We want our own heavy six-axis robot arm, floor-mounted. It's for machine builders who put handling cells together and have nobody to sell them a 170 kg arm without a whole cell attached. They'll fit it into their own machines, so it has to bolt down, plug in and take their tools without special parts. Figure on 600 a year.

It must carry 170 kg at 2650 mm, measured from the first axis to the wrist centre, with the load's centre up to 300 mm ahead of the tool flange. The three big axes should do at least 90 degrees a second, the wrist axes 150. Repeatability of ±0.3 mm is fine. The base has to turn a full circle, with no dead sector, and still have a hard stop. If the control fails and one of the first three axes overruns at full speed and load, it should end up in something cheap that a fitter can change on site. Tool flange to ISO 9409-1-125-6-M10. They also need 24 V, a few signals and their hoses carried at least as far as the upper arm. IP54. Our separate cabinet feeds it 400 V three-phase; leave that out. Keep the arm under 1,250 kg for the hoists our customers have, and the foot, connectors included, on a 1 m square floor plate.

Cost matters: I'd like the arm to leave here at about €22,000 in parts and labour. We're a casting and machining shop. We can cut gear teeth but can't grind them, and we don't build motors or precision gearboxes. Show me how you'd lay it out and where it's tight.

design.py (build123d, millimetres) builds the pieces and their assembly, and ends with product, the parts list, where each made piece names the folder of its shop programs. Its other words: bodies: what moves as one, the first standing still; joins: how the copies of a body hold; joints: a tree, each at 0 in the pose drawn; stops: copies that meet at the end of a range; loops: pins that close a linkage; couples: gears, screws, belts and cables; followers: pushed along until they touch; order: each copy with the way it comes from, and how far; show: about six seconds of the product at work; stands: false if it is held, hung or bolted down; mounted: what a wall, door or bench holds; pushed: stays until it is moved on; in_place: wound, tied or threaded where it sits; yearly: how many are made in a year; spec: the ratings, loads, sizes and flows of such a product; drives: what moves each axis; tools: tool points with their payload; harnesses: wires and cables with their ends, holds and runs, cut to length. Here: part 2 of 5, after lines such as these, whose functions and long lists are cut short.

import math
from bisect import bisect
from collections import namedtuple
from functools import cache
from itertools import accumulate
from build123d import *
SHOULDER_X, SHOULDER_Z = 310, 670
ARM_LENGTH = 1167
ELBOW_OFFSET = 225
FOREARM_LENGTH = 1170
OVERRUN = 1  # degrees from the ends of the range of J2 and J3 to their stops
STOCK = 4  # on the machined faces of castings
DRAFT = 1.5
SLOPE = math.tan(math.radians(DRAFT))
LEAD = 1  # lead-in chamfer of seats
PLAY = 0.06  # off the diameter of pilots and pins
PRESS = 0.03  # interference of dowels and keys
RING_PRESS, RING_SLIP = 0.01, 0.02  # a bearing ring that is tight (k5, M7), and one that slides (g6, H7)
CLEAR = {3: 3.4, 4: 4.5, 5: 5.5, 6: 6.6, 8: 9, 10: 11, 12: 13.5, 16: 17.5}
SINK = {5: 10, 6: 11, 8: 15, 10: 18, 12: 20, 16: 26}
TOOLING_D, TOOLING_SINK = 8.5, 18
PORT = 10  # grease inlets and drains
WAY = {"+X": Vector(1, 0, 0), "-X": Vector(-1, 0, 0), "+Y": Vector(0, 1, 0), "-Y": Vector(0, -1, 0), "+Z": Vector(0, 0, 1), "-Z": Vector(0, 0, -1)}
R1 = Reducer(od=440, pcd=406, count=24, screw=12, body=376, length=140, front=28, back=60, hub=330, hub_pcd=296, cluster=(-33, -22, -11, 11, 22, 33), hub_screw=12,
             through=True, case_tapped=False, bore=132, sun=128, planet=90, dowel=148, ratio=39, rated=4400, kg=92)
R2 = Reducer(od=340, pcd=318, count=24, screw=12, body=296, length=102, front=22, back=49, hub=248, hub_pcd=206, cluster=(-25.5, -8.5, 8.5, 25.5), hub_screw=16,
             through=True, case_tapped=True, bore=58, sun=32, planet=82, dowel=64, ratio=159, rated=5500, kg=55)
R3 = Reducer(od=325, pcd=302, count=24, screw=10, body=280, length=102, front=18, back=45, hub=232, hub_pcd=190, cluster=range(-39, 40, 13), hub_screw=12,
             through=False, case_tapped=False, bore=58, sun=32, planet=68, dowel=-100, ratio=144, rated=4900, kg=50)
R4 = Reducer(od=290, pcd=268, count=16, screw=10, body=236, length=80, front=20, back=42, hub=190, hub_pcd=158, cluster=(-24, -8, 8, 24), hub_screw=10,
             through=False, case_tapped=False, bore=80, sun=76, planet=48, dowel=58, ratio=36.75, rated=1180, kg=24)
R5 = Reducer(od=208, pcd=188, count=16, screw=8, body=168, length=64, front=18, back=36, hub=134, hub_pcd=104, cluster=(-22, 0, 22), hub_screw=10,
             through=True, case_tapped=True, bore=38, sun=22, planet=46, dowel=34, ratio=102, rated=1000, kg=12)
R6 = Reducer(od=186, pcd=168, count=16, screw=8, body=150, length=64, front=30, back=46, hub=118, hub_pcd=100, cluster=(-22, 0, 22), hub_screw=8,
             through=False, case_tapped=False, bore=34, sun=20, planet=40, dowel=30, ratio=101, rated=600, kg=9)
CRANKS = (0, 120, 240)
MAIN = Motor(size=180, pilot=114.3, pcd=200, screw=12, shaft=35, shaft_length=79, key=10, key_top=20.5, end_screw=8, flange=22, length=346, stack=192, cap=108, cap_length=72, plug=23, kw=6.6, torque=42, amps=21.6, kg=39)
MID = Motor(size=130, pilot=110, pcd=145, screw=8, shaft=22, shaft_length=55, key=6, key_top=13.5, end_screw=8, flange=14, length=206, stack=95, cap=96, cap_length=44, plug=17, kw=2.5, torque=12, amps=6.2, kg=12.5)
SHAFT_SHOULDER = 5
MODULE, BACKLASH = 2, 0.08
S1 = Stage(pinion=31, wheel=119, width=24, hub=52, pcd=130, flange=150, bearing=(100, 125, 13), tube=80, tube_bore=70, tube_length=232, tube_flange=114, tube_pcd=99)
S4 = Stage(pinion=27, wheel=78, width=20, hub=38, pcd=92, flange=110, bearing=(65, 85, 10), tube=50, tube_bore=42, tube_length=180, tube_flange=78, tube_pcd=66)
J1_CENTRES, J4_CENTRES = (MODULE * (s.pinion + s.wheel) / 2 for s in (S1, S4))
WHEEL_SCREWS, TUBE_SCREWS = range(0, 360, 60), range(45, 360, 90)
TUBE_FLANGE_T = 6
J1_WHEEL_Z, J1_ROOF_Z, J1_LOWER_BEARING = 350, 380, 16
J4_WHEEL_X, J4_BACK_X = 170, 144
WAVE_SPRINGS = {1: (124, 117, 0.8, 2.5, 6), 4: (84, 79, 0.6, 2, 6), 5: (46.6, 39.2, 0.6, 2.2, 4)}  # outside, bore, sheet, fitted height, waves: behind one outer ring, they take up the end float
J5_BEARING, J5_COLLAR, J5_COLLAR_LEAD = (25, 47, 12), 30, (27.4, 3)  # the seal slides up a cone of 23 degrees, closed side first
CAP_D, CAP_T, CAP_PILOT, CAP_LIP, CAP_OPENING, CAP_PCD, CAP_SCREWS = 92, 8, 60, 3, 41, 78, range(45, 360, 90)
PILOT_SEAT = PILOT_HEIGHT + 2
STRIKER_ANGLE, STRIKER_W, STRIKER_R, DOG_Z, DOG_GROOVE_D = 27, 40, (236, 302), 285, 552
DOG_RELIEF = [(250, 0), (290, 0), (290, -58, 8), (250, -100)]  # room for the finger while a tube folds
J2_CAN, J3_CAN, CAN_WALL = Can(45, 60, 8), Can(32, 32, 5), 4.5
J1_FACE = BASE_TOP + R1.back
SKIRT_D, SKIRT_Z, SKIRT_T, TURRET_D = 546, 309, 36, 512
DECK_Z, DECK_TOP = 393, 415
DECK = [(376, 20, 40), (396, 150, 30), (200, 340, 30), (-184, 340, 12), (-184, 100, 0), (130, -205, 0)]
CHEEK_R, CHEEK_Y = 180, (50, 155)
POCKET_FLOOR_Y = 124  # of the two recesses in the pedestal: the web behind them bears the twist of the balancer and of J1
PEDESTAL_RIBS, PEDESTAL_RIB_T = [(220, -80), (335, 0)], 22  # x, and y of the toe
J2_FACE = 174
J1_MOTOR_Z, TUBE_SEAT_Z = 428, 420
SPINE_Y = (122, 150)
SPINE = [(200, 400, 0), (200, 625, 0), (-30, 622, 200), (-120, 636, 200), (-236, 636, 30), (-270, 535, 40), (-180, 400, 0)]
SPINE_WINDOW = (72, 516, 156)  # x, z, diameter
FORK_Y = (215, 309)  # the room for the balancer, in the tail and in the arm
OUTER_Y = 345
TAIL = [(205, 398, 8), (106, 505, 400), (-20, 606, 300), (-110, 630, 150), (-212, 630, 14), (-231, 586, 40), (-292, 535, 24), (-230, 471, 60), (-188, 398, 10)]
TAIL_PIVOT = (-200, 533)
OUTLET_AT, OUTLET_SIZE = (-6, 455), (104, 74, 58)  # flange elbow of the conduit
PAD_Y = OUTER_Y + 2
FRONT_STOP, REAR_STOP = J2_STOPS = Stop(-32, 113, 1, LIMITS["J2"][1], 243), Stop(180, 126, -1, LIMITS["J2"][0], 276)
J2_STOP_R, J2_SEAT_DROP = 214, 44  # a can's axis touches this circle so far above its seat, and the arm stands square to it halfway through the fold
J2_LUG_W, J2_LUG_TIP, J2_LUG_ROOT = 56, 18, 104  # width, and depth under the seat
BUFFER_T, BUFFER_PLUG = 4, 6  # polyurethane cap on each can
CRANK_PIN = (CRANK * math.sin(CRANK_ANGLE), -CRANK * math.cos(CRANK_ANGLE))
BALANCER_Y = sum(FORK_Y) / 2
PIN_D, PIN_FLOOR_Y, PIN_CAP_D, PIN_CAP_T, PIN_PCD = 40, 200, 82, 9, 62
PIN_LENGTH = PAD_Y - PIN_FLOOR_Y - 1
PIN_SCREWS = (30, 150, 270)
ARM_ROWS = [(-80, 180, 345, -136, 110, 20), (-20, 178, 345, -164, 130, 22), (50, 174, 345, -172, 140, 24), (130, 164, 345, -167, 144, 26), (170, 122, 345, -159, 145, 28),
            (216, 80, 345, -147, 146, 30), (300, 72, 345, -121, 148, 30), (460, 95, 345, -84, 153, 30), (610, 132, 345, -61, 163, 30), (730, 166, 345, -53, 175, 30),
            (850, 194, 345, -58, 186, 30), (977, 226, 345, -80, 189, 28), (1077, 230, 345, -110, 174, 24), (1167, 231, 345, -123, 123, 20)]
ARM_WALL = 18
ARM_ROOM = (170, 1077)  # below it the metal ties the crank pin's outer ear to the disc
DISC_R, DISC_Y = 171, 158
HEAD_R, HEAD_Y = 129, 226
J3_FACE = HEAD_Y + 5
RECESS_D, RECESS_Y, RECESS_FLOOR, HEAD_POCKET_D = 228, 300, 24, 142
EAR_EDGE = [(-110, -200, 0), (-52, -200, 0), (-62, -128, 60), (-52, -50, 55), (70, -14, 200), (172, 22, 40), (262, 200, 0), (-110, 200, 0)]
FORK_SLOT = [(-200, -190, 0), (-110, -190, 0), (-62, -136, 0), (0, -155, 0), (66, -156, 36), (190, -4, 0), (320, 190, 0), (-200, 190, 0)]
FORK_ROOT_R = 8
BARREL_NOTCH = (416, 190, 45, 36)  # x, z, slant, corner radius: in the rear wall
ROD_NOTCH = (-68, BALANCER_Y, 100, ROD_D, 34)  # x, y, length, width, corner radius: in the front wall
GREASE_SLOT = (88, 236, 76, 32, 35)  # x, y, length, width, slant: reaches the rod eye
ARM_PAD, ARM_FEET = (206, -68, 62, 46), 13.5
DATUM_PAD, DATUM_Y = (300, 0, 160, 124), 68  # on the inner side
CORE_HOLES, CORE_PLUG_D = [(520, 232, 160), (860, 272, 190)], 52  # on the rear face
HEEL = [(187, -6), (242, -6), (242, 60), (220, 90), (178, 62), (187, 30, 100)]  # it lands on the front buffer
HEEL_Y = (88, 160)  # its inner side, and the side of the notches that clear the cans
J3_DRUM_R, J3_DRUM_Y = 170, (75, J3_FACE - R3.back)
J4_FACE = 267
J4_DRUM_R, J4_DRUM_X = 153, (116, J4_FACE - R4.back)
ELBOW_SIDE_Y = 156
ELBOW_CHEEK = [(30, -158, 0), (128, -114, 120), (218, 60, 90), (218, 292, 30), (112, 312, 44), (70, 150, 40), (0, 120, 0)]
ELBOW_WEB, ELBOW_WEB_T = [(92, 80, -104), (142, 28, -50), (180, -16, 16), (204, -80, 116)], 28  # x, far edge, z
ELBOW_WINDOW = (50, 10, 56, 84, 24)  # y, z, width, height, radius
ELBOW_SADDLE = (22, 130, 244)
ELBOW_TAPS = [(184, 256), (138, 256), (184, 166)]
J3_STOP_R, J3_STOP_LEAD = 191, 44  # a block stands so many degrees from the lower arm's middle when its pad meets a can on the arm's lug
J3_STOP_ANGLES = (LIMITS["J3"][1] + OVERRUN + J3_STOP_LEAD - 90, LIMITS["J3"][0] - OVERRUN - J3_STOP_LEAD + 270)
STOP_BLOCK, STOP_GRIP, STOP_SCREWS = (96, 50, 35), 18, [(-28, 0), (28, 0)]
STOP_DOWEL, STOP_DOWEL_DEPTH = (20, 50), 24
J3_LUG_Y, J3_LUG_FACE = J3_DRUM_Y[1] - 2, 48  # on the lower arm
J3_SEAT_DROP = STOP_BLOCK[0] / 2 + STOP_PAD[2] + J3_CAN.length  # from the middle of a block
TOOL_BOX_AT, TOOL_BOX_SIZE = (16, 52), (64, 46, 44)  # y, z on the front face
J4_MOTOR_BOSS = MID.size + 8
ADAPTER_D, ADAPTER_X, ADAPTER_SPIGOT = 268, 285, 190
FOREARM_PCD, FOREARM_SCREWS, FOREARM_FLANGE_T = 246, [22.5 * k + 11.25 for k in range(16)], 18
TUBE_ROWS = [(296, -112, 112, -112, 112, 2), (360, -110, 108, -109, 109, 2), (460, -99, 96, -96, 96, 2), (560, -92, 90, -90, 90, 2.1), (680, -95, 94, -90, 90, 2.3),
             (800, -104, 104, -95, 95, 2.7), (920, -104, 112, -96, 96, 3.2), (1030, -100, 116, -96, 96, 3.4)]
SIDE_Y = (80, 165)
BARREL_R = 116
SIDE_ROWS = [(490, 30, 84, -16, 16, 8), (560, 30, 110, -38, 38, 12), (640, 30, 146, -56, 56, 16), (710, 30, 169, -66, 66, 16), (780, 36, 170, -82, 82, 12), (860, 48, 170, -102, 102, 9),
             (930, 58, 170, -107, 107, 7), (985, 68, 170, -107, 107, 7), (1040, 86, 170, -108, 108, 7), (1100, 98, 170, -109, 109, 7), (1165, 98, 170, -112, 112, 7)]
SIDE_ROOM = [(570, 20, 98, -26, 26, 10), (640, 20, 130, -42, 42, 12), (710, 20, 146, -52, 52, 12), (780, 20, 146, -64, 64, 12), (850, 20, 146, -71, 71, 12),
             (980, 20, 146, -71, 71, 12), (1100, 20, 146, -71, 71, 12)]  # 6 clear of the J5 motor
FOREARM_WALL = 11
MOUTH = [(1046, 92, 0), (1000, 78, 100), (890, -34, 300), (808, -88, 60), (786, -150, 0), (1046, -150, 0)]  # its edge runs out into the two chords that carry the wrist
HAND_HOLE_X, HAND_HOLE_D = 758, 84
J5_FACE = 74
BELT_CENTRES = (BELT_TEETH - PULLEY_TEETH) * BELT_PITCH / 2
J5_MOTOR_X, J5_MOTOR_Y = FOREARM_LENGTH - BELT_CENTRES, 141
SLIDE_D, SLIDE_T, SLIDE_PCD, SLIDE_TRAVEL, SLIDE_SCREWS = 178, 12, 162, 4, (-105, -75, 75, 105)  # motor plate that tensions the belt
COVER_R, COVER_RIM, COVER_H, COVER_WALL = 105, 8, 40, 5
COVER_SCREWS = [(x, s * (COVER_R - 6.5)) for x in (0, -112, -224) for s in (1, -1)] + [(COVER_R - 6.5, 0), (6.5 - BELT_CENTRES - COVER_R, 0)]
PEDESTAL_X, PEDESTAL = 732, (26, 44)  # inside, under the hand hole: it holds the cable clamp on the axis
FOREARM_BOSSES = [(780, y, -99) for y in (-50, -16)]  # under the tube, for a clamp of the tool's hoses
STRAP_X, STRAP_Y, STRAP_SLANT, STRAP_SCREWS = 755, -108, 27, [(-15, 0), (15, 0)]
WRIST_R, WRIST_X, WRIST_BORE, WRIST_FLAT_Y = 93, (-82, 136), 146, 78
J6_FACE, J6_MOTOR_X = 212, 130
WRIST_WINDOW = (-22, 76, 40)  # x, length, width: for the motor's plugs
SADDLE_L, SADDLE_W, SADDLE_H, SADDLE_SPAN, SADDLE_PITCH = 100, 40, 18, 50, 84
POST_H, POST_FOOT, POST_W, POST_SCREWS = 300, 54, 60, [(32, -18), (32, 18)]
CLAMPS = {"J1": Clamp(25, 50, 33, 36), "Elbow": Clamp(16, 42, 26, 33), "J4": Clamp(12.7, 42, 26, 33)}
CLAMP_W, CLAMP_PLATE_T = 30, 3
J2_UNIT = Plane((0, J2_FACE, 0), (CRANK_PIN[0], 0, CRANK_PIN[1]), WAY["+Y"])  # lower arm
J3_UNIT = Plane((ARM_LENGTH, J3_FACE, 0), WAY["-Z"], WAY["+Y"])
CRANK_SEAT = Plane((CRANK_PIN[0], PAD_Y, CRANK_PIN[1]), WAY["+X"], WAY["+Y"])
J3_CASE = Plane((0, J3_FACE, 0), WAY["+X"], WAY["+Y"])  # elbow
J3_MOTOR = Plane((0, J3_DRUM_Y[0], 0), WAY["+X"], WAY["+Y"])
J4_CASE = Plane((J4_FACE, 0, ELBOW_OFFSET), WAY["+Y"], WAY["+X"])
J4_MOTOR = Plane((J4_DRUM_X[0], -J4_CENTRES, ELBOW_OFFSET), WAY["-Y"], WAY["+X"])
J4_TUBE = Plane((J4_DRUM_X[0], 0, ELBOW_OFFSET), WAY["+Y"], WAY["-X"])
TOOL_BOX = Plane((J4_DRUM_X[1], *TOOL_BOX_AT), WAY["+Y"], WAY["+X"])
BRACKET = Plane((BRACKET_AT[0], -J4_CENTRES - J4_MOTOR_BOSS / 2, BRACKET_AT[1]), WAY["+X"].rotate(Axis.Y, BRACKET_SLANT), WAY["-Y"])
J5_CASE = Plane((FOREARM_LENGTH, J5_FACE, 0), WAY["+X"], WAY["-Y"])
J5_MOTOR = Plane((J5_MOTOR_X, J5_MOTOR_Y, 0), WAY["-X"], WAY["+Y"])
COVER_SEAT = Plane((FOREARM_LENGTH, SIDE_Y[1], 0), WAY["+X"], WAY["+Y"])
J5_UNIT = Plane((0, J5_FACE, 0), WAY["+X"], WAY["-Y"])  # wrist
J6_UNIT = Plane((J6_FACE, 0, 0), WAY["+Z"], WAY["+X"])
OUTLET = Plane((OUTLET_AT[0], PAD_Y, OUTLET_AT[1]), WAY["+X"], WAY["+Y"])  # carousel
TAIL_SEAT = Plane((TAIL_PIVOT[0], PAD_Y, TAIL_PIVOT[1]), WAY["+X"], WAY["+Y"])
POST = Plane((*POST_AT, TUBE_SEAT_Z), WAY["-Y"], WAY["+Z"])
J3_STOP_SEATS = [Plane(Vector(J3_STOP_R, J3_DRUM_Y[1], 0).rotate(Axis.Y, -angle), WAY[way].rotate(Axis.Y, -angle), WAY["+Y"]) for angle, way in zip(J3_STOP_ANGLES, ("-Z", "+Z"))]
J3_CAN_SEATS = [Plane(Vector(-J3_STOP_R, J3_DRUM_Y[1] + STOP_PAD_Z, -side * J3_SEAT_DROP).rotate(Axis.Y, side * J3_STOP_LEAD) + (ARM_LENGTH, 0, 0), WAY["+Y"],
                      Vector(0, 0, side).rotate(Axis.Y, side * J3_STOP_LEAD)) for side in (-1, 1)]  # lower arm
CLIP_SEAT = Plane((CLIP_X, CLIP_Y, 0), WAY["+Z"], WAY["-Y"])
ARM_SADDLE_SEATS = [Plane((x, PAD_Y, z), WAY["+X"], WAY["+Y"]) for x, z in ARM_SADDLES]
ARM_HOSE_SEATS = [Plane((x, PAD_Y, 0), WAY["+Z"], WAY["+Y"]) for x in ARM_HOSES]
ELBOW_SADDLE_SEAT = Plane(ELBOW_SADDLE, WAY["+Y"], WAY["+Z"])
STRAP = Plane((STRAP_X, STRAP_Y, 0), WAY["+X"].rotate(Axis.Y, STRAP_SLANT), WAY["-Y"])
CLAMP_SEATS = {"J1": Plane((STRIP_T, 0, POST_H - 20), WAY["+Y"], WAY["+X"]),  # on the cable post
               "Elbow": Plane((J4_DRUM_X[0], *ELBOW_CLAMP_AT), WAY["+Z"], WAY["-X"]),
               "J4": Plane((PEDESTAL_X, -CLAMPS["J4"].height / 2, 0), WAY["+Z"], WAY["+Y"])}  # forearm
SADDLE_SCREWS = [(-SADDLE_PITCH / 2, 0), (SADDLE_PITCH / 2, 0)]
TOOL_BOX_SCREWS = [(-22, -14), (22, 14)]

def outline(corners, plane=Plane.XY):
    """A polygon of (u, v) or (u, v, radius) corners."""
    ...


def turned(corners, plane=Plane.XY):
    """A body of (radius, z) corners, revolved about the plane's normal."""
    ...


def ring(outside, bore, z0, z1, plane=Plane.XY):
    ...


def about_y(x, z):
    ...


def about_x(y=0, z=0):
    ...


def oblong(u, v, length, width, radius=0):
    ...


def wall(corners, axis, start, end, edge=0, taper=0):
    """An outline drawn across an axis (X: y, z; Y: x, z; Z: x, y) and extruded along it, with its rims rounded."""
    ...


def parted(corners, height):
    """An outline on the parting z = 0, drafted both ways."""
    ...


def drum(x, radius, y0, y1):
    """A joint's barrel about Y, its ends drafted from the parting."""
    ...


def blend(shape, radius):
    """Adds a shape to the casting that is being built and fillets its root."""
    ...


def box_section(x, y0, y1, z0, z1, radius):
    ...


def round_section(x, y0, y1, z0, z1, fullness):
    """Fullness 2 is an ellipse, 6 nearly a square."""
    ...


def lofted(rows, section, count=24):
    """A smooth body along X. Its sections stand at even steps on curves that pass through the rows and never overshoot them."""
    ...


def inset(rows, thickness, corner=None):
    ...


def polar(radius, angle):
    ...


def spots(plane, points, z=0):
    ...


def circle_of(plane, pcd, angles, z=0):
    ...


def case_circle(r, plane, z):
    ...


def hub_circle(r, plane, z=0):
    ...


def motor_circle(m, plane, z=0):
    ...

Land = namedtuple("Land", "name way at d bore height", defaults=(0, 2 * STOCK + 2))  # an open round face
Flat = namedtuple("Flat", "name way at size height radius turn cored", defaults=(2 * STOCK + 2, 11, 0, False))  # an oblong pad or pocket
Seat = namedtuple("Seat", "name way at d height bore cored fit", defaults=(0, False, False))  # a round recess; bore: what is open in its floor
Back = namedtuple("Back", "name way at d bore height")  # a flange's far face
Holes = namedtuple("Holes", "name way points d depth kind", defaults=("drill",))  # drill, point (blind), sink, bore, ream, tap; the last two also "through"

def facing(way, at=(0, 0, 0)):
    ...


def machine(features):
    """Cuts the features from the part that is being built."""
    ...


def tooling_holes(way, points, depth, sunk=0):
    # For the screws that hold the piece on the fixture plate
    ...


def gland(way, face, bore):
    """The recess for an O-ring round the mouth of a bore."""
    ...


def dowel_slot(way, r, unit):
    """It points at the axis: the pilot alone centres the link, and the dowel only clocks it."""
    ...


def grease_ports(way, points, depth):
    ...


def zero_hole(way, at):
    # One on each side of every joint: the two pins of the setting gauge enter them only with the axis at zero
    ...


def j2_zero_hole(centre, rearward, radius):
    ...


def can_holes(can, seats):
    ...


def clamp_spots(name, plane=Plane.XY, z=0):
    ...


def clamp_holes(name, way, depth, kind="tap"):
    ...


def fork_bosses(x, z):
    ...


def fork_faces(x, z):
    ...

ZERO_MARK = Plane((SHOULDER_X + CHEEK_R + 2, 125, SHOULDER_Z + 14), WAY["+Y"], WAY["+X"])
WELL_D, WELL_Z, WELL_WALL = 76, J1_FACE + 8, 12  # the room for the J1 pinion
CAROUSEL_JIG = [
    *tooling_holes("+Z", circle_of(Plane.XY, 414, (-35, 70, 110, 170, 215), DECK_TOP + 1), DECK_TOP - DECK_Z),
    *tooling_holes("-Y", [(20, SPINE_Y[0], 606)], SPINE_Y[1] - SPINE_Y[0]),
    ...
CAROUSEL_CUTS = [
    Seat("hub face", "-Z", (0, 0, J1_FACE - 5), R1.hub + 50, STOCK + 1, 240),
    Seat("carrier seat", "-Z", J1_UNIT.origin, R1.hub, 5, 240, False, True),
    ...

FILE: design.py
@cache
def carousel_skin():
    skirt, turret, (near, far) = SKIRT_D / 2, TURRET_D / 2, (CHEEK_Y[1] + STOCK, CHEEK_Y[0] - STOCK)
    shoulder = about_y(SHOULDER_X, SHOULDER_Z)
    with BuildPart() as skin:
        add(turned([(0, SKIRT_Z), (skirt, SKIRT_Z, 5), (skirt - 1, SKIRT_Z + SKIRT_T, 11), (turret, SKIRT_Z + SKIRT_T + 6, 8), (turret - 2, DECK_TOP + 1, 14), (0, DECK_TOP + 1)]))
        blend(wall(DECK, "Z", DECK_Z, DECK_TOP, 7), 12)
        # The cheek that holds the J2 reducer, on its pedestal
        add(turned([(0, far), (CHEEK_R, far, 14), (CHEEK_R, near), (0, near)], shoulder))
        blend(wall([(372, 400), (412, 404, 20), (424, 500, 60), (458, 580), (170, 580), (160, 400)], "Y", far + 12, near - 7, 10), 12)
        for x, toe in PEDESTAL_RIBS:
            blend(wall([(70, 405), (70, 490), (toe, 405)], "X", x, x + PEDESTAL_RIB_T, 6), 8)
        # Spine and tail plate carry the balancer's pin
        add(wall(SPINE, "Y", *SPINE_Y, 7))
        add(turned([(0, SPINE_Y[0] + 9), (58, SPINE_Y[0] + 9), (48, FORK_Y[0], 6), (0, FORK_Y[0])], about_y(*TAIL_PIVOT)))
        add(wall(TAIL, "Y", FORK_Y[1], OUTER_Y, 6))
        add(fork_bosses(*TAIL_PIVOT))
        add(wall([(-182, 400), (-216, 462), (-196, 472), (-156, 400)], "Y", SPINE_Y[1] - 9, FORK_Y[1] + 9))
        # Dog under the front, with its ribs. It is grooved to pass over the J1 stop, which only the striker at its end meets
        with BuildPart():
            add(wall([(*polar(240, -14), 0), (*polar(288, -14), 10), (*polar(297, 2), 200), (*polar(306, 16), 100), (*polar(298, 29), 10), (*polar(240, 29), 0), (*polar(250, 10), 0)], "Z", DOG_Z, SKIRT_Z + 22, 5))
            add(ring(DOG_GROOVE_D, 0, DOG_Z, SKIRT_Z), mode=Mode.SUBTRACT)
            add(Rot(0, 0, STRIKER_ANGLE) * wall(DOG_RELIEF, "Z", DOG_Z, SKIRT_Z), mode=Mode.SUBTRACT)
            add(Rot(0, 0, STRIKER_ANGLE) * wall(oblong(sum(STRIKER_R) / 2, 0, STRIKER_R[1] - STRIKER_R[0], STRIKER_W, 3), "Z", DOG_Z, SKIRT_Z + 26))
        for y in (-6, 44):
            add(wall([(240, 335), (276, 335), (336, 403), (240, 403)], "Y", y, y + 20, 6))
        add(Rot(0, 0, STRIKER_ANGLE - 1) * wall([(240, 322), (284, 322), (262, 403), (240, 403)], "Y", -11, 11, 6))
        # Lugs for the two crush cans, and pads
        for stop in J2_STOPS:
            seat, tip, root = (-stop.side * (J2_SEAT_DROP + depth) for depth in (0, J2_LUG_TIP, J2_LUG_ROOT))
            corners = [(136, seat, 0), (stop.lug, seat, 5), (stop.lug, tip, 12), (172, root, 0), (136, root, 0)]
            add(Pos(SHOULDER_X, stop.y, SHOULDER_Z) * Rot(0, -stop.angle, 0) * wall(corners, "Y", -J2_LUG_W / 2, J2_LUG_W / 2, 4))
        add(wall([(380, 790), (428, 790), (428, 822, 6), (380, 822)], "Y", far + 12, HEEL_Y[0] - 5, 5))  # the lower arm's heel passes beside it
        add(wall(oblong(ZERO_MARK.origin.Y, ZERO_MARK.origin.Z, 50, 28, 5), "X", ZERO_MARK.origin.X - 12, ZERO_MARK.origin.X))
        add(wall(oblong(0, -J1_CENTRES, MAIN.size + 4, MAIN.size + 4, 24), "Z", DECK_Z + 5, J1_MOTOR_Z + STOCK))
        add(ring(224, 0, DECK_Z, TUBE_SEAT_Z + STOCK))
        add(POST * wall(oblong(POST_FOOT / 2, 0, POST_FOOT + 4, POST_W + 4, 8), "Z", -10, STOCK))
        add(TAIL_SEAT * wall(oblong(-14, 0, 96, 70, 24), "Z", -10, STOCK))
        add(OUTLET * wall(oblong(0, 0, OUTLET_SIZE[0] + 2, OUTLET_SIZE[1] + 2, 8), "Z", -10, STOCK))
    return skin.part


@cache
def carousel_cores():
    hub, face, seat = R1.hub / 2 + 15, J1_FACE - 5 - STOCK, J2_FACE - R2.back + STOCK
    floor = J2_FACE - R2.length - 3 + STOCK
    well = WELL_D / 2 + WELL_WALL
    with BuildPart() as under:
        add(turned([(0, 260), (232, 260), (234, SKIRT_Z), (232, DECK_Z + 2, 16), (hub, DECK_Z + 2, 16), (hub, face), (0, face)]))
        # The hub's wall bulges round the pinion, so that the gear chamber stays shut
        add(turned([(0, WELL_Z - 10), (well, WELL_Z - 10, 8), (well + 3, DECK_TOP), (0, DECK_TOP)], Plane((0, -J1_CENTRES, 0))), mode=Mode.SUBTRACT)
        add(turned([(0, face), (124, face), (124, J1_ROOF_Z - STOCK), (36, J1_ROOF_Z - STOCK), (36, 440), (0, 440)]))
        add(wall(oblong(0, 14 - J1_CENTRES, WELL_D - 2 * STOCK, WELL_D + 20, WELL_D / 2 - STOCK - 1), "Z", WELL_Z + STOCK, J1_ROOF_Z - STOCK))
    cheek = turned([(0, 30), (52, 30), (52, floor), (R2.body / 2 - STOCK, floor), (R2.body / 2 - STOCK, seat), (R2.od / 2 - 2, seat), (R2.od / 2 - 2, 170), (0, 170)], about_y(SHOULDER_X, SHOULDER_Z))
    pockets = [wall(corners, "Y", POCKET_FLOOR_Y, 170, 8)
               for corners in ([(182, 422, 20), (252, 422, 20), (252, 488, 10), (186, 522, 10)], [(270, 422, 20), (352, 422, 30), (378, 492, 10), (270, 482, 10)])]
    window = ring(SPINE_WINDOW[2], 0, *CHEEK_Y, about_y(*SPINE_WINDOW[:2]))
    pockets.append(turned([(0, SPINE_Y[0] - 5), (36, SPINE_Y[0] - 5), (30, PIN_FLOOR_Y - 24, 8), (0, PIN_FLOOR_Y - 24)], about_y(*TAIL_PIVOT)))
    cable_way = OUTLET * wall(oblong(-6, 0, 84, 42, 20), "Z", -45, 10)
    return [under.part, cheek, *pockets, window, cable_way]


def make_carousel():
    with BuildPart() as carousel:
        add(carousel_skin())
        add(carousel_cores(), mode=Mode.SUBTRACT)
        machine(CAROUSEL_JIG + CAROUSEL_CUTS)
    return carousel.part


# ======== Lower arm
ARM_VENTS = [(0, FORK_Y[0], 0), (ARM_LENGTH, RECESS_Y, 0)]  # on the two axes: tooling holes first, then the reducers' plugged vents
VENT_SINK, VENT_PLUG_L = 6, 20
ARM_MARK = Plane((ZERO_MARK.origin.Z - SHOULDER_Z, DISC_Y + 23, -DISC_R - 4), WAY["-Y"], WAY["-Z"])  # in line with the cheek's mark when the arm is upright
# The two faces that meet the J2 buffers point at the axis: X runs outward on each
TOUCH_ANGLE = math.degrees(math.atan2(J2_CAN.length + BUFFER_T - J2_SEAT_DROP, J2_STOP_R - J2_CAN.d / 2))
STRIKING_FACES = {s: Rot(0, 90 - s.limit - s.angle - s.side * (OVERRUN + TOUCH_ANGLE), 0) for s in J2_STOPS}
LOWER_ARM_JIG = [
    *tooling_holes("-Y", [J2_UNIT.origin], FORK_Y[0] - J2_FACE, VENT_SINK),
    *tooling_holes("-Y", [(ARM_LENGTH, RECESS_Y - RECESS_FLOOR, 0)], RECESS_FLOOR),
    Holes("pin pilot", "+Y", [CRANK_SEAT.origin], PIN_D - 0.5, PIN_LENGTH + 3, "point"),
    Holes("vent mouths", "+Y", ARM_VENTS, TOOLING_SINK, VENT_SINK, "point"),
    Holes("vents", "+Y", ARM_VENTS, PORT, 36, "tap through"),
    *can_holes(J3_CAN, J3_CAN_SEATS),
    j2_zero_hole((0, DISC_Y + 14, 0), "+Z", DISC_R),
    zero_hole("+Z", (ARM_LENGTH, HEAD_Y + 24, HEAD_R)),
]
LOWER_ARM_CUTS = [
    Seat("disc face", "-Y", (0, DISC_Y, 0), 2 * CHEEK_R + 10, 58, R2.body, True),
    Seat("case relief", "-Y", (0, J2_FACE - 4, 0), R2.body + 8, J2_FACE - 4 - DISC_Y, 0, True),
    Seat("J2 carrier seat", "-Y", J2_UNIT.origin, R2.hub, 4, 0, False, True),
    Holes("J2 carrier screws", "-Y", hub_circle(R2, J2_UNIT), R2.hub_screw, 28, "tap"),
    dowel_slot("-Y", R2, J2_UNIT),
    Seat("head face", "-Y", (ARM_LENGTH, HEAD_Y, 0), R3.body + 24, 10, HEAD_POCKET_D),
    Seat("J3 carrier seat", "-Y", J3_UNIT.origin, R3.hub, J3_FACE - HEAD_Y, HEAD_POCKET_D, False, True),
    dowel_slot("-Y", R3, J3_UNIT),
    Land("head rim", "+Y", (ARM_LENGTH, PAD_Y, 0), 2 * HEAD_R + 6, RECESS_D - 50, ARM_FEET + 1),
    Seat("screw recess", "+Y", (ARM_LENGTH, RECESS_Y, 0), RECESS_D, PAD_Y - RECESS_Y, 0, True),
    Holes("J3 carrier screws", "+Y", hub_circle(R3, J3_UNIT, RECESS_Y - J3_FACE), CLEAR[R3.hub_screw], RECESS_Y - J3_FACE),
    Land("pin boss", "+Y", CRANK_SEAT.origin, PIN_CAP_D + 30, 0, ARM_FEET + 1),
    Holes("pin bore", "+Y", [CRANK_SEAT.origin], PIN_D, PAD_Y - PIN_FLOOR_Y, "bore"),
    fork_faces(*CRANK_PIN),
    Holes("pin screws", "+Y", circle_of(CRANK_SEAT, PIN_PCD, PIN_SCREWS), 6, 12, "tap"),
    *[Flat("saddle pad", "+Y", seat.origin, (SADDLE_L + 24, SADDLE_W + 40), ARM_FEET + 1) for seat in ARM_SADDLE_SEATS],
    Holes("saddle screws", "+Y", [p for seat in ARM_SADDLE_SEATS for p in spots(seat, SADDLE_SCREWS)], 6, 12, "tap"),
    *[Flat("hose pad", "+Y", seat.origin, (CLAMP_W + 26, CLAMPS["Elbow"].length + 26), STOCK + 1) for seat in ARM_HOSE_SEATS],
    Holes("hose clamp screws", "+Y", [p for seat in ARM_HOSE_SEATS for p in clamp_spots("Elbow", seat)], 6, 12, "tap"),
]


@cache
def lower_arm_skin():
    with BuildPart() as skin:
        add(lofted(ARM_ROWS, box_section, 36))
        blend(drum(0, DISC_R, DISC_Y - STOCK + 1, FORK_Y[0] + 4), 8)
        blend(turned([(0, HEAD_Y - 11), (HEAD_R, HEAD_Y - 2, 8), (HEAD_R, PAD_Y + 2, 10), (RECESS_D / 2 - 10, PAD_Y + 7), (0, PAD_Y + 20)], about_y(ARM_LENGTH, 0)), 8)
        for x, y, z in CORE_HOLES:
            blend(turned([(0, z - 14), (46, z - 14), (38, z), (0, z)], Plane((x, y, 0))), 4)
        add(STRIKING_FACES[FRONT_STOP] * wall(HEEL, "Y", HEEL_Y[0], HEEL_Y[1] + 12))
        with BuildPart():  # the lug that holds the J3 cans square to their blocks
            (x0, z0), (x1, z1) = (tuple(Vector(-J3_STOP_R - side * J3_LUG_FACE / 2, -J3_SEAT_DROP).rotate(Axis.Z, -J3_STOP_LEAD))[:2] for side in (-1, 1))
            half = [(x0, z0, 4), (x1, z1, 4), (x1 - 28, z0, 20)]
            add(Pos(ARM_LENGTH, 0) * wall([(x0 + 2, 0), *half, (x1 - 30, 0), *((x, -z, k) for x, z, k in half[::-1])], "Y", J3_LUG_Y - 4, HEAD_Y + 50))
            tip = J3_LUG_Y + 110 * SLOPE
            add(wall([(J3_LUG_Y, 0), (tip, 110), (HEAD_Y + 14, 110), (HEAD_Y + 48, -54), (HEAD_Y - 4, -110), (tip, -110)], "X", 0, ARM_LENGTH), mode=Mode.INTERSECT)
    return skin.part


@cache
def lower_arm_pads():
    """Raised places on the two sides. Three are cast high, as feet for the first set-up."""
    pads = [seat * wall(oblong(0, 0, SADDLE_L + 10, SADDLE_W + 24, 10), "Z", -12, ARM_FEET) for seat in ARM_SADDLE_SEATS]
    pads += [seat * wall(oblong(0, 0, CLAMPS["Elbow"].length + 10, CLAMP_W + 10, 8), "Z", -12, STOCK) for seat in ARM_HOSE_SEATS]
    return [*pads, ring(PIN_CAP_D + 6, 0, -20, ARM_FEET, CRANK_SEAT), wall(oblong(*ARM_PAD, 8), "Y", OUTER_Y - 12, OUTER_Y + 10, 4),
            wall(oblong(*DATUM_PAD, 24), "Y", DATUM_Y, DATUM_Y + 20), ARM_MARK * wall(oblong(0, 0, 42, 24, 5), "Z", -12, 0)]


def stop_notch(stop, grown=0):
    """The room for a can and its lug, ahead of a striking face."""
    inner, outer, face, far = CHEEK_R - STOCK - grown, 400 + grown, stop.side * grown, -stop.side * 90
    return STRIKING_FACES[stop] * wall([(inner, face), (outer, face), (outer, far), (inner, far)], "Y", 60, HEEL_Y[1] + grown)


@cache
def lower_arm_cores():
    rim, clear = DISC_Y - STOCK, CHEEK_R + 5 - STOCK
    with BuildPart() as room:
        add(lofted(inset([r for r in ARM_ROWS if ARM_ROOM[0] <= r[0] <= ARM_ROOM[1]], ARM_WALL, 16), box_section, 20))
        add(turned([(0, 60), (clear + 24, 60), (clear + 24, FORK_Y[0] - 30), (clear - 12, FORK_Y[0] + 2), (0, FORK_Y[0] + 2)], about_y(0, 0)), mode=Mode.SUBTRACT)
        add(ring(2 * HEAD_R, 0, HEAD_Y, OUTER_Y, about_y(ARM_LENGTH, 0)), mode=Mode.SUBTRACT)
        add([stop_notch(stop, ARM_WALL) for stop in J2_STOPS], mode=Mode.SUBTRACT)
    relief = turned([(0, 90), (clear, 90), (clear, rim), (R2.body / 2, rim), (R2.body / 2, J2_FACE - 4 - STOCK), (0, J2_FACE - 4 - STOCK)], about_y(0, 0))
    pocket = turned([(0, HEAD_Y - 110), (HEAD_POCKET_D / 2, HEAD_Y - 100), (HEAD_POCKET_D / 2, RECESS_Y - RECESS_FLOOR, 6), (0, RECESS_Y - RECESS_FLOOR)], about_y(ARM_LENGTH, 0))
    x, y, length, width, slant = GREASE_SLOT
    with BuildPart() as fork:
        add(wall(FORK_SLOT, "Y", *FORK_Y, FORK_ROOT_R))
        add(wall(EAR_EDGE, "Y", FORK_Y[1] - 10, OUTER_Y + 30))
        add(Pos(x, y) * Rot(0, 0, slant) * wall(oblong(0, 0, length, width, width / 2 - 1), "Z", -190, -80))
        x, z, slant, radius = BARREL_NOTCH
        add(Pos(x, BALANCER_Y, z) * Rot(0, -slant, 0) * wall(oblong(0, 60, FORK_Y[1] - FORK_Y[0], 120, radius), "X", -180, 0))
        add(wall(oblong(*ROD_NOTCH), "Z", -190, -120))
        add(fork_bosses(*CRANK_PIN), mode=Mode.SUBTRACT)
    with BuildPart() as notch:
        add([stop_notch(stop) for stop in J2_STOPS])
    recess = turned([(0, RECESS_Y + STOCK), (RECESS_D / 2 - STOCK, RECESS_Y + STOCK, 5), (RECESS_D / 2 - STOCK, OUTER_Y + 30), (0, OUTER_Y + 30)], about_y(ARM_LENGTH, 0))
    stalks = [turned([(0, z - 40), (CORE_PLUG_D / 2, z - 40), (CORE_PLUG_D / 2, z), (CORE_PLUG_D / 2 - 3, z + 50), (0, z + 50)], Plane((x, y, 0))) for x, y, z in CORE_HOLES]
    return [room.part, fork.part, notch.part, recess, relief, pocket, *stalks]


def make_lower_arm():
    with BuildPart() as arm:
        add(lower_arm_skin())
        add(lower_arm_pads())
        add(lower_arm_cores(), mode=Mode.SUBTRACT)
        machine(LOWER_ARM_JIG + LOWER_ARM_CUTS)
    return arm.part


# ======== Elbow housing
J3_PORTS = circle_of(J3_MOTOR, 212, (180, 90))
J4_PORTS = circle_of(J4_TUBE, 136, (60, -60))

LIFTING_LUG = (J4_DRUM_X[1] - 24, 0, ELBOW_OFFSET + J4_DRUM_R + 26)
ELBOW_HOUSING_JIG = [
    *tooling_holes("+Y", circle_of(J3_CASE, R3.pcd, (105, 165, 225), -R3.back), J3_DRUM_Y[1] - J3_DRUM_Y[0] - 2),
    *tooling_holes("+X", circle_of(J4_CASE, R4.pcd, (67.5, 112.5, 247.5), -R4.back), J4_DRUM_X[1] - J4_DRUM_X[0]),
    Holes("saddle screws", "+Z", spots(ELBOW_SADDLE_SEAT, SADDLE_SCREWS), 6, 12, "tap"),
    Holes("eye bolt", "+Z", [LIFTING_LUG], 16, 28, "tap"),  # lifts the elbow with the forearm and the wrist, 290 kg
    Holes("dress pack holes", "+Y", [(x, ELBOW_SIDE_Y + 6, z) for x, z in ELBOW_TAPS], 10, 12, "tap"),
    Holes("bracket screws", "-Y", spots(BRACKET, STRAP_SCREWS), 6, 12, "tap"),
    zero_hole("-X", (1 - J3_DRUM_R, J3_DRUM_Y[1] - 16, 0)),
    zero_hole("-Y", (J4_DRUM_X[1] - 10, 1 - J4_DRUM_R, ELBOW_OFFSET)),
]
ELBOW_HOUSING_CUTS = [
    Land("J3 case face", "+Y", (0, J3_DRUM_Y[1], 0), 2 * J3_STOP_R + 70, R3.body - 2 * STOCK, STOCK + 1),
    Seat("J3 case seat", "+Y", J3_CASE.offset(-R3.length - 3).origin, R3.body, R3.length + 3 - R3.back, 230, True, True),
    Seat("J3 motor pilot", "+Y", J3_MOTOR.offset(-STOCK - 1).origin, MAIN.pilot, 29, 100, True),
    Holes("J3 case screws", "+Y", case_circle(R3, J3_CASE, -R3.back), R3.screw, 20, "tap"),
    Holes("stop screws", "+Y", [p for seat in J3_STOP_SEATS for p in spots(seat, STOP_SCREWS)], 16, 30, "tap"),
    Holes("stop dowels", "+Y", [seat.origin for seat in J3_STOP_SEATS], STOP_DOWEL[0] - PRESS, STOP_DOWEL_DEPTH, "ream"),
    Seat("J3 motor face", "-Y", J3_MOTOR.origin, 246, STOCK + 1, 100),
    gland("-Y", J3_MOTOR.origin, MAIN.pilot),
    Holes("J3 motor screws", "-Y", motor_circle(MAIN, J3_MOTOR), MAIN.screw, 22, "tap through"),
    Holes("J3 grease ports", "-Y", J3_PORTS, PORT, 22, "tap through"),
    Land("J4 case face", "+X", (J4_DRUM_X[1], 0, ELBOW_OFFSET), 2 * J4_DRUM_R + 140, R4.body - 2 * STOCK, STOCK + 3),
    Seat("J4 case seat", "+X", J4_CASE.offset(-R4.length - 2).origin, R4.body, R4.length + 2 - R4.back, R4.body - 2 * STOCK, True, True),
    Seat("wheel chamber", "+X", (J4_BACK_X, 0, ELBOW_OFFSET), 172, STOCK + 1, 40),
    Seat("bearing seat", "+X", (J4_BACK_X - S4.bearing[2], 0, ELBOW_OFFSET), S4.bearing[1] + RING_SLIP, S4.bearing[2], 40, False, True),
    Seat("bearing relief", "+X", (J4_BACK_X - S4.bearing[2] - 1, 0, ELBOW_OFFSET), S4.bearing[1] - 6, 1, 40),
    Seat("tube bore", "+X", J4_TUBE.origin, S4.tube, J4_BACK_X - S4.bearing[2] - J4_DRUM_X[0], 40, True),
    Holes("J4 case screws", "+X", case_circle(R4, J4_CASE, -R4.back), R4.screw, 21, "tap"),
    Holes("tool box screws", "+X", spots(TOOL_BOX, TOOL_BOX_SCREWS), 5, 12, "tap"),
    Flat("rear face", "-X", (J4_DRUM_X[0], -62, ELBOW_OFFSET + 20), (236, 204)),
    gland("-X", J4_TUBE.origin, S4.tube),
    Seat("J4 motor pilot", "-X", J4_MOTOR.offset(PILOT_SEAT).origin, MID.pilot, PILOT_SEAT, 0, False, True),
    Seat("pinion well", "-X", J4_MOTOR.offset(68).origin, 68, 62),
    Holes("J4 motor screws", "-X", motor_circle(MID, J4_MOTOR), MID.screw, 19, "tap"),
    Holes("tube screws", "-X", circle_of(J4_TUBE, S4.tube_pcd, TUBE_SCREWS), 5, 12, "tap"),
    clamp_holes("Elbow", "-X", 12),
    *grease_ports("-X", J4_PORTS, J4_BACK_X - J4_DRUM_X[0]),
]


@cache
def elbow_housing_skin():
    (y0, y1), (x0, x1) = J3_DRUM_Y, J4_DRUM_X
    with BuildPart() as skin:
        add(turned([(0, y0 - STOCK), (119, y0 - STOCK), (124, y0 + 2), (J3_DRUM_R - 10, y0 + 2, 18), (J3_DRUM_R, y1 + STOCK), (0, y1 + STOCK)], about_y(0, 0)))
        add(turned([(0, x0 + 3), (J4_DRUM_R - 8, x0 + 3, 36), (J4_DRUM_R, x1 + STOCK), (0, x1 + STOCK)], about_x(0, ELBOW_OFFSET)))
        # The cheek that joins the two drums, and the pierced web under the far side of the J4 drum
        blend(wall(ELBOW_CHEEK, "Y", y0 + 30, ELBOW_SIDE_Y, 14), 8)
        with BuildPart():
            loft([outline(oblong(x, (y + 116) / 2, ELBOW_WEB_T, 116 - y, 10), Plane.XY.offset(z)) for x, y, z in ELBOW_WEB])
            add(wall(oblong(*ELBOW_WINDOW), "X", 120, x1), mode=Mode.SUBTRACT)
        add(TOOL_BOX * wall(oblong(0, 20, TOOL_BOX_SIZE[0] + 6, TOOL_BOX_SIZE[1] + 42, 10), "Z", -32, STOCK))
        blend(wall(oblong(-J4_CENTRES, ELBOW_OFFSET, J4_MOTOR_BOSS, J4_MOTOR_BOSS, 20), "X", x0 - 2 * STOCK - 1, x0 + 82, 3), 8)
        add(wall([(52, 152, 20), (52, 340, 20), (-100, 340, 12), (-100, 152, 12)], "X", x0 - 2 * STOCK - 1, x0 + 30))
        # Rib for the conduit's saddle, ears for the stops, lifting lug and pads
        x, y, z = ELBOW_SADDLE
        add(wall([(x + 24, 140), (x + 24, z), (x - 26, z, 8), (x - 62, 140)], "Y", y - 50, y + 48, 5))
        add(wall(oblong(x, y, SADDLE_W + 12, SADDLE_L + 8, 8), "Z", z - 20, z))
        for angle in J3_STOP_ANGLES:
            add(Rot(0, -angle, 0) * wall(oblong(J3_STOP_R - 12, 0, 76, STOP_BLOCK[0] + 6, 8), "Y", y1 - 46, y1 + STOCK, 3))
        blend(wall(oblong(*LIFTING_LUG[:2], 36, 56, 8), "Z", LIFTING_LUG[2] - 40, LIFTING_LUG[2], 4), 6)
        for x, z in ELBOW_TAPS:
            blend(turned([(0, ELBOW_SIDE_Y - 10), (20, ELBOW_SIDE_Y - 10), (15, ELBOW_SIDE_Y + 6, 2), (0, ELBOW_SIDE_Y + 6)], about_y(x, z)), 3)
    return skin.part


@cache
def elbow_housing_cores():
    (y0, y1), (x0, x1) = J3_DRUM_Y, J4_DRUM_X
    step = J3_FACE - R3.length - 3 + STOCK
    j3 = turned([(0, y0 - 12), (52, y0 - 12), (52, y0 + 22), (118, y0 + 22, 5), (118, step), (R3.body / 2 - STOCK, step), (R3.body / 2 - STOCK, y1 + 12), (0, y1 + 12)], about_y(0, 0))
    j4 = turned([(0, x0 - 12), (21, x0 - 12), (21, J4_BACK_X + STOCK), (R4.body / 2 - STOCK, J4_BACK_X + STOCK, 10), (R4.body / 2 - STOCK, x1 + 12), (0, x1 + 12)], about_x(0, ELBOW_OFFSET))
    return [j3, j4]


def make_elbow_housing():
    with BuildPart() as housing:
        add(elbow_housing_skin())
        add(elbow_housing_cores(), mode=Mode.SUBTRACT)
        machine(ELBOW_HOUSING_JIG + ELBOW_HOUSING_CUTS)
    return housing.part


# ======== Forearm
J5_FLOOR_Y = J5_FACE + R5.length + 3
J5_PORTS = circle_of(COVER_SEAT, 124, (90, 270))
CAP_FACE = COVER_SEAT.offset(-CAP_T)
FOREARM_JIG = [
    *tooling_holes("+Y", spots(COVER_SEAT, [(-135, -54), (-135, 54), polar(R5.pcd / 2, -45), polar(R5.pcd / 2, 45)]), SIDE_Y[1] - SIDE_Y[0], 6),
    clamp_holes("J4", "+Y", 17),
    Holes("hose clamp screws", "-Z", FOREARM_BOSSES, 6, 10, "tap"),
    zero_hole("+Z", (FOREARM_LENGTH, SIDE_Y[0] + 42, BARREL_R)),
]
FOREARM_CUTS = [
    Land("flange face", "-X", (ADAPTER_X, 0, 0), ADAPTER_D + 10, 170),
    Seat("adapter seat", "-X", (ADAPTER_X + 8, 0, 0), ADAPTER_SPIGOT, 8, 170, False, True),
    Back("screw face", "-X", (ADAPTER_X + FOREARM_FLANGE_T, 0, 0), ADAPTER_D, FOREARM_PCD - 19, 12),
    Holes("flange screws", "-X", circle_of(about_x(), FOREARM_PCD, FOREARM_SCREWS, ADAPTER_X), CLEAR[10], FOREARM_FLANGE_T),
    Flat("cover face", "+Y", (975, SIDE_Y[1], 0), (660, 2 * BARREL_R + 20)),
    Seat("motor plate recess", "+Y", J5_MOTOR.origin, SLIDE_D + SLIDE_TRAVEL + 2, SIDE_Y[1] - J5_MOTOR_Y),
    Flat("motor window", "+Y", J5_MOTOR.offset(-22).origin, (MID.size + 12, MID.size + 8), SIDE_Y[1] - J5_MOTOR_Y + 22),
    Seat("hand hole", "+Y", (HAND_HOLE_X, SIDE_Y[1] - 26, 0), HAND_HOLE_D, 26, HAND_HOLE_D - 2 * STOCK - 2, True),
    Holes("motor plate screws", "+Y", circle_of(J5_MOTOR, SLIDE_PCD, SLIDE_SCREWS), 6, 15, "tap"),
    Holes("case screw heads", "+Y", case_circle(R5, J5_CASE, J5_FACE - SIDE_Y[1]), SINK[R5.screw], 9, "sink"),
    Holes("case screws", "+Y", case_circle(R5, J5_CASE, J5_FACE - SIDE_Y[1] + 9), CLEAR[R5.screw], SIDE_Y[1] - 9 - J5_FACE - R5.back + STOCK),
    Holes("cover screws", "+Y", spots(COVER_SEAT, COVER_SCREWS), 5, 12, "tap"),
    Seat("cap recess", "+Y", CAP_FACE.origin, CAP_D + 1, CAP_T),
    gland("+Y", CAP_FACE.origin, CAP_PILOT)._replace(bore=0),
    Holes("cap screws", "+Y", circle_of(CAP_FACE, CAP_PCD, CAP_SCREWS), 5, 10.5, "tap"),
    *grease_ports("+Y", J5_PORTS, SIDE_Y[1] - J5_FLOOR_Y),
    Seat("barrel face", "-Y", (FOREARM_LENGTH, SIDE_Y[0], 0), 2 * BARREL_R + 6, 8, 190),
    Seat("case recess", "-Y", J5_CASE.offset(-R5.back).origin, R5.od + 2, J5_FACE + R5.back - SIDE_Y[0], R5.body - 2 * STOCK, True),
    Seat("case seat", "-Y", (FOREARM_LENGTH, J5_FLOOR_Y, 0), R5.body, R5.length + 3 - R5.back, 0, True, True),
    Seat("cap seat", "-Y", CAP_FACE.origin, CAP_PILOT, CAP_FACE.origin.Y - J5_FLOOR_Y),  # in line with the case seat
    Flat("strap pad", "-Y", STRAP.origin, (76, 104), STRAP_Y + ADAPTER_D / 2 + 1),
    Holes("strap screws", "-Y", spots(STRAP, STRAP_SCREWS), 6, 12, "tap"),
]


@cache
def forearm_skin():
    flange_t = FOREARM_FLANGE_T + 2 * STOCK + 5
    with BuildPart() as skin:
        add(ring(ADAPTER_D, 0, ADAPTER_X - 20, ADAPTER_X + 40, about_x()))
        add(parted(oblong(ADAPTER_X + FOREARM_FLANGE_T / 2 + 1, 0, flange_t, 400), 140), mode=Mode.INTERSECT)
        add(lofted(TUBE_ROWS, round_section, 16))
        add(lofted(SIDE_ROWS, box_section, 30))
        add(drum(FOREARM_LENGTH, BARREL_R, SIDE_Y[0] - STOCK + 1, SIDE_Y[1] + 2.5))
        add(parted(oblong(STRAP_X, 23 - ADAPTER_D / 2, 60, 46), 44))  # a foot for the first set-up, then the strap's pad
        add([turned([(0, -26), (13, -26), (10, 0, 2), (0, 0)], facing("-Z", p)) for p in FOREARM_BOSSES])
    return skin.part


@cache
def forearm_cores():
    room = lofted(inset([(316, *TUBE_ROWS[1][1:]), *TUBE_ROWS[1:-1], (1010, *TUBE_ROWS[-1][1:])], FOREARM_WALL), round_section, 16)
    room -= wall(oblong(PEDESTAL_X, 0, PEDESTAL[0] + 5, PEDESTAL[1] + 5, 9), "Y", STRAP_Y, CLAMP_SEATS["J4"].origin.Y, taper=DRAFT)
    side = lofted(SIDE_ROOM, box_section, 20) - ring(2 * BARREL_R + 8, 0, 0, SIDE_Y[1], about_y(FOREARM_LENGTH, 0))
    neck = turned([(0, 200), (86, 220), (86, 330), (0, 330)], about_x())
    hand = turned([(0, 110), (HAND_HOLE_D / 2 - STOCK, 110), (HAND_HOLE_D / 2 - STOCK, 205), (0, 215)], about_y(HAND_HOLE_X, 0))
    step, floor = J5_FACE + R5.back - STOCK, J5_FLOOR_Y - STOCK
    seat = turned([(0, 0), (R5.od / 2 - 3, 25), (R5.od / 2 - 3, step), (R5.body / 2 - STOCK, step), (R5.body / 2 - STOCK, floor), (0, floor)], about_y(FOREARM_LENGTH, 0))
    return [room, side, parted(MOUTH, 125), neck, hand, seat]


def make_forearm():
    with BuildPart() as forearm:
        add(forearm_skin())
        add(forearm_cores(), mode=Mode.SUBTRACT)
        machine(FOREARM_JIG + FOREARM_CUTS)
    return forearm.part


# ======== Tilting body of the wrist
WRIST_BODY_JIG = [zero_hole("+Z", (0, J5_FACE - 10, R5.hub / 2 + 8))]
WRIST_BODY_CUTS = [
    Seat("side face", "+Y", (0, WRIST_FLAT_Y, 0), 2 * BARREL_R + 8, 18),
    Seat("carrier seat", "+Y", J5_UNIT.origin, R5.hub, WRIST_FLAT_Y - J5_FACE, 0, False, True),
    Holes("carrier screws", "+Y", hub_circle(R5, J5_UNIT), R5.hub_screw, 28, "tap through"),
    dowel_slot("+Y", R5, J5_UNIT),
    Land("front face", "+X", (WRIST_X[1], 0, 0), 2 * WRIST_R + 6, 100),
    Seat("motor flange seat", "+X", (J6_MOTOR_X - 2, 0, 0), WRIST_BORE + 4, WRIST_X[1] - J6_MOTOR_X + 2, 100, False, True),
    Holes("case screws", "+X", case_circle(R6, J6_UNIT, WRIST_X[1] - J6_FACE), R6.screw, 21, "tap"),
    Land("clip boss", "-Y", CLIP_SEAT.origin, 40, 0, STOCK + 2),
    Holes("clip screw", "-Y", [CLIP_SEAT.origin], 5, 12, "tap"),
]


@cache
def wrist_body_skin():
    x0, x1 = WRIST_X
    with BuildPart() as skin:
        add(turned([(0, x0 - 6), (WRIST_R - 8, x0 + 6, 34), (WRIST_R - 6, 50, 200), (WRIST_R, 100, 100), (WRIST_R, x1 + 12), (0, x1 + 12)], about_x()))
        add(parted(oblong(0, 0, 2 * (x1 + STOCK + 2), 300), 100), mode=Mode.INTERSECT)
        add(drum(0, R5.hub / 2 + 8, 10, WRIST_FLAT_Y + STOCK))
        add(turned([(0, -38), (17, -38), (12, STOCK - 1), (0, STOCK + 1)], CLIP_SEAT))
    return skin.part


@cache
def wrist_body_cores():
    x, length, width = WRIST_WINDOW
    with BuildPart() as core:
        add(turned([(0, WRIST_X[0] + 8), (WRIST_BORE / 2, WRIST_X[0] + 18, 22), (WRIST_BORE / 2, WRIST_X[1] + 50), (0, WRIST_X[1] + 70)], about_x()))
        add(parted(oblong(60, 55 - 150, 400, 300), 100), mode=Mode.INTERSECT)
        add(wall(oblong(x, 0, length, width, width / 2 - 1), "Y", -125, -40))
    return [core.part]


def make_wrist_body():
    with BuildPart() as body:
        add(wrist_body_skin())
        add(wrist_body_cores(), mode=Mode.SUBTRACT)
        machine(WRIST_BODY_JIG + WRIST_BODY_CUTS)
    return body.part


# ======== Belt cover: z = 0 is its joint face, the origin lies on J5
BELT_COVER_CUTS = [
    Flat("joint face", "-Z", (-BELT_CENTRES / 2, 0, 0), (BELT_CENTRES + 2 * COVER_R + 30, 2 * COVER_R + 30), STOCK + 2),
    Holes("screw holes", "-Z", spots(Plane.XY, COVER_SCREWS), CLEAR[5], COVER_RIM + 6),
    Holes("screw heads", "+Z", spots(Plane.XY, COVER_SCREWS, COVER_H), SINK[5], COVER_H - COVER_RIM - 2, "sink"),
]


def cover_dome(radius, bottom, top, edge):
    with BuildPart() as dome:
        with BuildSketch(Plane.XY.offset(bottom)):
            with Locations((-BELT_CENTRES / 2, 0)):
                SlotCenterToCenter(BELT_CENTRES, 2 * radius)
        extrude(amount=COVER_RIM + 4 - bottom, taper=2)
        extrude(dome.faces().sort_by(Axis.Z)[-1], top - COVER_RIM - 4, taper=38)
        fillet(dome.edges().group_by(Axis.Z)[-1], edge)
    return dome.part


def belt_cover_skin():
    return cover_dome(COVER_R + 1, -STOCK, COVER_H, 40)


def belt_cover_core():
    return cover_dome(COVER_R - 12, -STOCK - 1, COVER_H - COVER_WALL, 20)


def make_belt_cover():
    with BuildPart() as cover:
        add(belt_cover_skin())
        add(belt_cover_core(), mode=Mode.SUBTRACT)
        machine(BELT_COVER_CUTS)
    return cover.part


# ======== Gears of J1 and J4
# The flanks bear 500 MPa at rated torque and 790 at the peak. They are hobbed to size and nitrided, not case-hardened and ground
def gear_outline(teeth):
    """Involute teeth of 20 degrees, the first on +X."""
    pitch, pressure = MODULE * teeth / 2, math.radians(20)
    base, root, tip = pitch * math.cos(pressure), pitch - 1.25 * MODULE, pitch + MODULE

    def half(radius):
        roll = math.acos(min(base / radius, 1))
        return math.degrees((math.pi * MODULE / 2 - BACKLASH) / (2 * pitch) + math.tan(pressure) - pressure - math.tan(roll) + roll)

    low = max(base, root)
    with BuildSketch() as sketch:
        with BuildLine():
            edges = []
            for middle in (k * 360 / teeth for k in range(teeth)):
                for side in (-1, 1):
                    edges.append(Edge.make_three_point_arc(*(polar(r, middle + side * half(r)) for r in (low, pitch, tip))))
                    if root < low:
                        edges.append(Edge.make_line(*(polar(r, middle + side * half(low)) for r in (root, low))))
                edges.append(Edge.make_three_point_arc(*(polar(tip, middle + side * half(tip)) for side in (-1, 0, 1))))
                edges.append(Edge.make_three_point_arc(*(polar(root, middle + a) for a in (half(low), 180 / teeth, 360 / teeth - half(low)))))
            add(edges)
        make_face()
    return sketch.sketch


def pinion_profile(s, m):
    bore, hub, tip, end = m.shaft / 2, s.hub / 2, MODULE * (s.pinion + 2) / 2, m.shaft_length + 0.5
    teeth = end - s.width - 3
    return [(bore + 0.5, SHAFT_SHOULDER), (hub - LEAD, SHAFT_SHOULDER), (hub, SHAFT_SHOULDER + LEAD), (hub, teeth), (tip, teeth), (tip, end),
            (bore + 0.5, end), (bore, end - 0.5), (bore, SHAFT_SHOULDER + 0.5)]


def pinion(s, m):
    profile = pinion_profile(s, m)
    with BuildPart() as gear:
        add(turned(profile))
        extrude(gear_outline(s.pinion), m.shaft_length + 1, mode=Mode.INTERSECT)
        Box(m.key_top + 0.3, m.key, m.shaft_length + 1, align=(Align.MIN, Align.CENTER, Align.MIN), mode=Mode.SUBTRACT)  # DIN 6885
    return gear.part


def make_j1_pinion():
    return pinion(S1, MAIN)


def make_j4_pinion():
    return pinion(S4, MID)


WHEEL_GRIP, WHEEL_HUB, WHEEL_STEP = 13, 6, 1  # the step lets the wheel pass over the bearing's seat


def wheel_profile(s):
    bore, tip, top = (s.bearing[0] + WHEEL_STEP) / 2, MODULE * (s.wheel + 2) / 2, s.width + WHEEL_HUB
    return [(bore + 0.5, 0), (tip, 0), (tip, s.width), (bore + 5, s.width), (bore + 2.5, top), (bore + 0.5, top), (bore, top - 0.5), (bore, 0.5)]


def wheel_cuts(s):
    return [Holes("screw heads", "+Z", circle_of(Plane.XY, s.pcd, WHEEL_SCREWS, s.width), SINK[6], s.width - WHEEL_GRIP, "sink"),
            Holes("screw holes", "+Z", circle_of(Plane.XY, s.pcd, WHEEL_SCREWS, WHEEL_GRIP), CLEAR[6], WHEEL_GRIP),
            *tooling_holes("+Z", circle_of(Plane.XY, MODULE * s.wheel - 34, CRANKS, s.width), s.width)]


def wheel(s):
    with BuildPart() as gear:
        add(turned(wheel_profile(s)))
        extrude(gear_outline(s.wheel), s.width + WHEEL_HUB, mode=Mode.INTERSECT)
        machine(wheel_cuts(s))
    return gear.part


def make_j1_wheel():
    return wheel(S1)


def make_j4_wheel():
    return wheel(S4)


# ======== Cable tubes through J1 and J4
def tube_profile(s):
    bore, outside, flange = s.tube_bore / 2, (s.tube - PLAY) / 2, s.tube_flange / 2
    return [(bore + LEAD, -s.tube_length), (outside - LEAD, -s.tube_length), (outside, 3 - s.tube_length), (outside, 0), (flange, 0), (flange, TUBE_FLANGE_T - LEAD),
            (flange - LEAD, TUBE_FLANGE_T), (bore + 3, TUBE_FLANGE_T), (bore, TUBE_FLANGE_T - 3), (bore, LEAD - s.tube_length)]


def tube_cuts(s):
    return [Holes("screw holes", "+Z", circle_of(Plane.XY, s.tube_pcd, TUBE_SCREWS, TUBE_FLANGE_T), CLEAR[5], TUBE_FLANGE_T)]


def plain_round(profile, cuts=()):
    with BuildPart() as piece:
        revolve(outline(profile, Plane.XZ), Axis.Z)
        if cuts:
            machine(cuts)
    return piece.part


def make_j1_cable_tube():
    return plain_round(tube_profile(S1), tube_cuts(S1))


def make_j4_cable_tube():
    return plain_round(tube_profile(S4), tube_cuts(S4))


# ======== Adapter between the J4 carrier and the forearm: z = 0 on the carrier
ADAPTER_T, ADAPTER_TOP, ADAPTER_GRIP = ADAPTER_X - J4_FACE, ADAPTER_X - J4_FACE + 7, 12
TUBE_SEAL, J4_SEAT_DEPTH = (S4.tube, 72, 8), S4.bearing[2] + WAVE_SPRINGS[4][3]
FOREARM_ADAPTER_PROFILE = [
    (R4.hub / 2 + LEAD, -5), (ADAPTER_D / 2 - LEAD, -5), (ADAPTER_D / 2, LEAD - 5), (ADAPTER_D / 2, ADAPTER_T - LEAD), (ADAPTER_D / 2 - LEAD, ADAPTER_T),
    ((ADAPTER_SPIGOT - PLAY) / 2, ADAPTER_T), ((ADAPTER_SPIGOT - PLAY) / 2, ADAPTER_TOP - LEAD), (ADAPTER_SPIGOT / 2 - LEAD, ADAPTER_TOP),
    (TUBE_SEAL[1] / 2 + 0.5, ADAPTER_TOP), (TUBE_SEAL[1] / 2, ADAPTER_TOP - LEAD), (TUBE_SEAL[1] / 2, ADAPTER_TOP - TUBE_SEAL[2]), (28, ADAPTER_TOP - TUBE_SEAL[2]),
    (28, J4_SEAT_DEPTH + 1), (S4.bearing[1] / 2 - 4, J4_SEAT_DEPTH + 1), (S4.bearing[1] / 2 - 4, J4_SEAT_DEPTH), ((S4.bearing[1] + RING_SLIP) / 2, J4_SEAT_DEPTH),
    ((S4.bearing[1] + RING_SLIP) / 2, 0.5), (S4.bearing[1] / 2 + 0.5, 0), (R4.hub / 2, 0), (R4.hub / 2, LEAD - 5)]
FOREARM_ADAPTER_CUTS = [
    Holes("carrier screw heads", "+Z", hub_circle(R4, Plane.XY, ADAPTER_TOP), SINK[R4.hub_screw], ADAPTER_TOP - ADAPTER_GRIP, "sink"),
    Holes("carrier screws", "+Z", hub_circle(R4, Plane.XY, ADAPTER_GRIP), CLEAR[R4.hub_screw], ADAPTER_GRIP),
    dowel_slot("-Z", R4, Plane.XY),
    Holes("forearm screws", "+Z", circle_of(Plane.XY, FOREARM_PCD, FOREARM_SCREWS, ADAPTER_T), 10, ADAPTER_T + 5, "tap through"),
    zero_hole("-X", (-ADAPTER_D / 2, 0, 6)),
]


def make_forearm_adapter():
    return plain_round(FOREARM_ADAPTER_PROFILE, FOREARM_ADAPTER_CUTS)


# ======== Plate of the J5 motor, which slides to tension the belt
MOTOR_PLATE_PROFILE = [(MID.pilot / 2 + LEAD, 0), (SLIDE_D / 2 - LEAD, 0), (SLIDE_D / 2, LEAD), (SLIDE_D / 2, SLIDE_T - LEAD), (SLIDE_D / 2 - LEAD, SLIDE_T),
                       (MID.pilot / 2 + LEAD, SLIDE_T), (MID.pilot / 2, SLIDE_T - LEAD), (MID.pilot / 2, LEAD)]
MOTOR_PLATE_CUTS = [
    *[Flat("slot", "+Z", p, (CLEAR[6] + SLIDE_TRAVEL, CLEAR[6]), SLIDE_T, 3) for p in circle_of(Plane.XY, SLIDE_PCD, SLIDE_SCREWS)],
    Holes("motor screws", "+Z", motor_circle(MID, Plane.XY, SLIDE_T), MID.screw, SLIDE_T, "tap through"),
]


def make_motor_plate():
    return plain_round(MOTOR_PLATE_PROFILE, MOTOR_PLATE_CUTS)


# ======== Cap of the J5 input shaft: z = 0 on its outer face
CAP_L, CAP_BORE, CAP_GRIP = SIDE_Y[1] - J5_FLOOR_Y, J5_BEARING[1] + RING_SLIP, 3
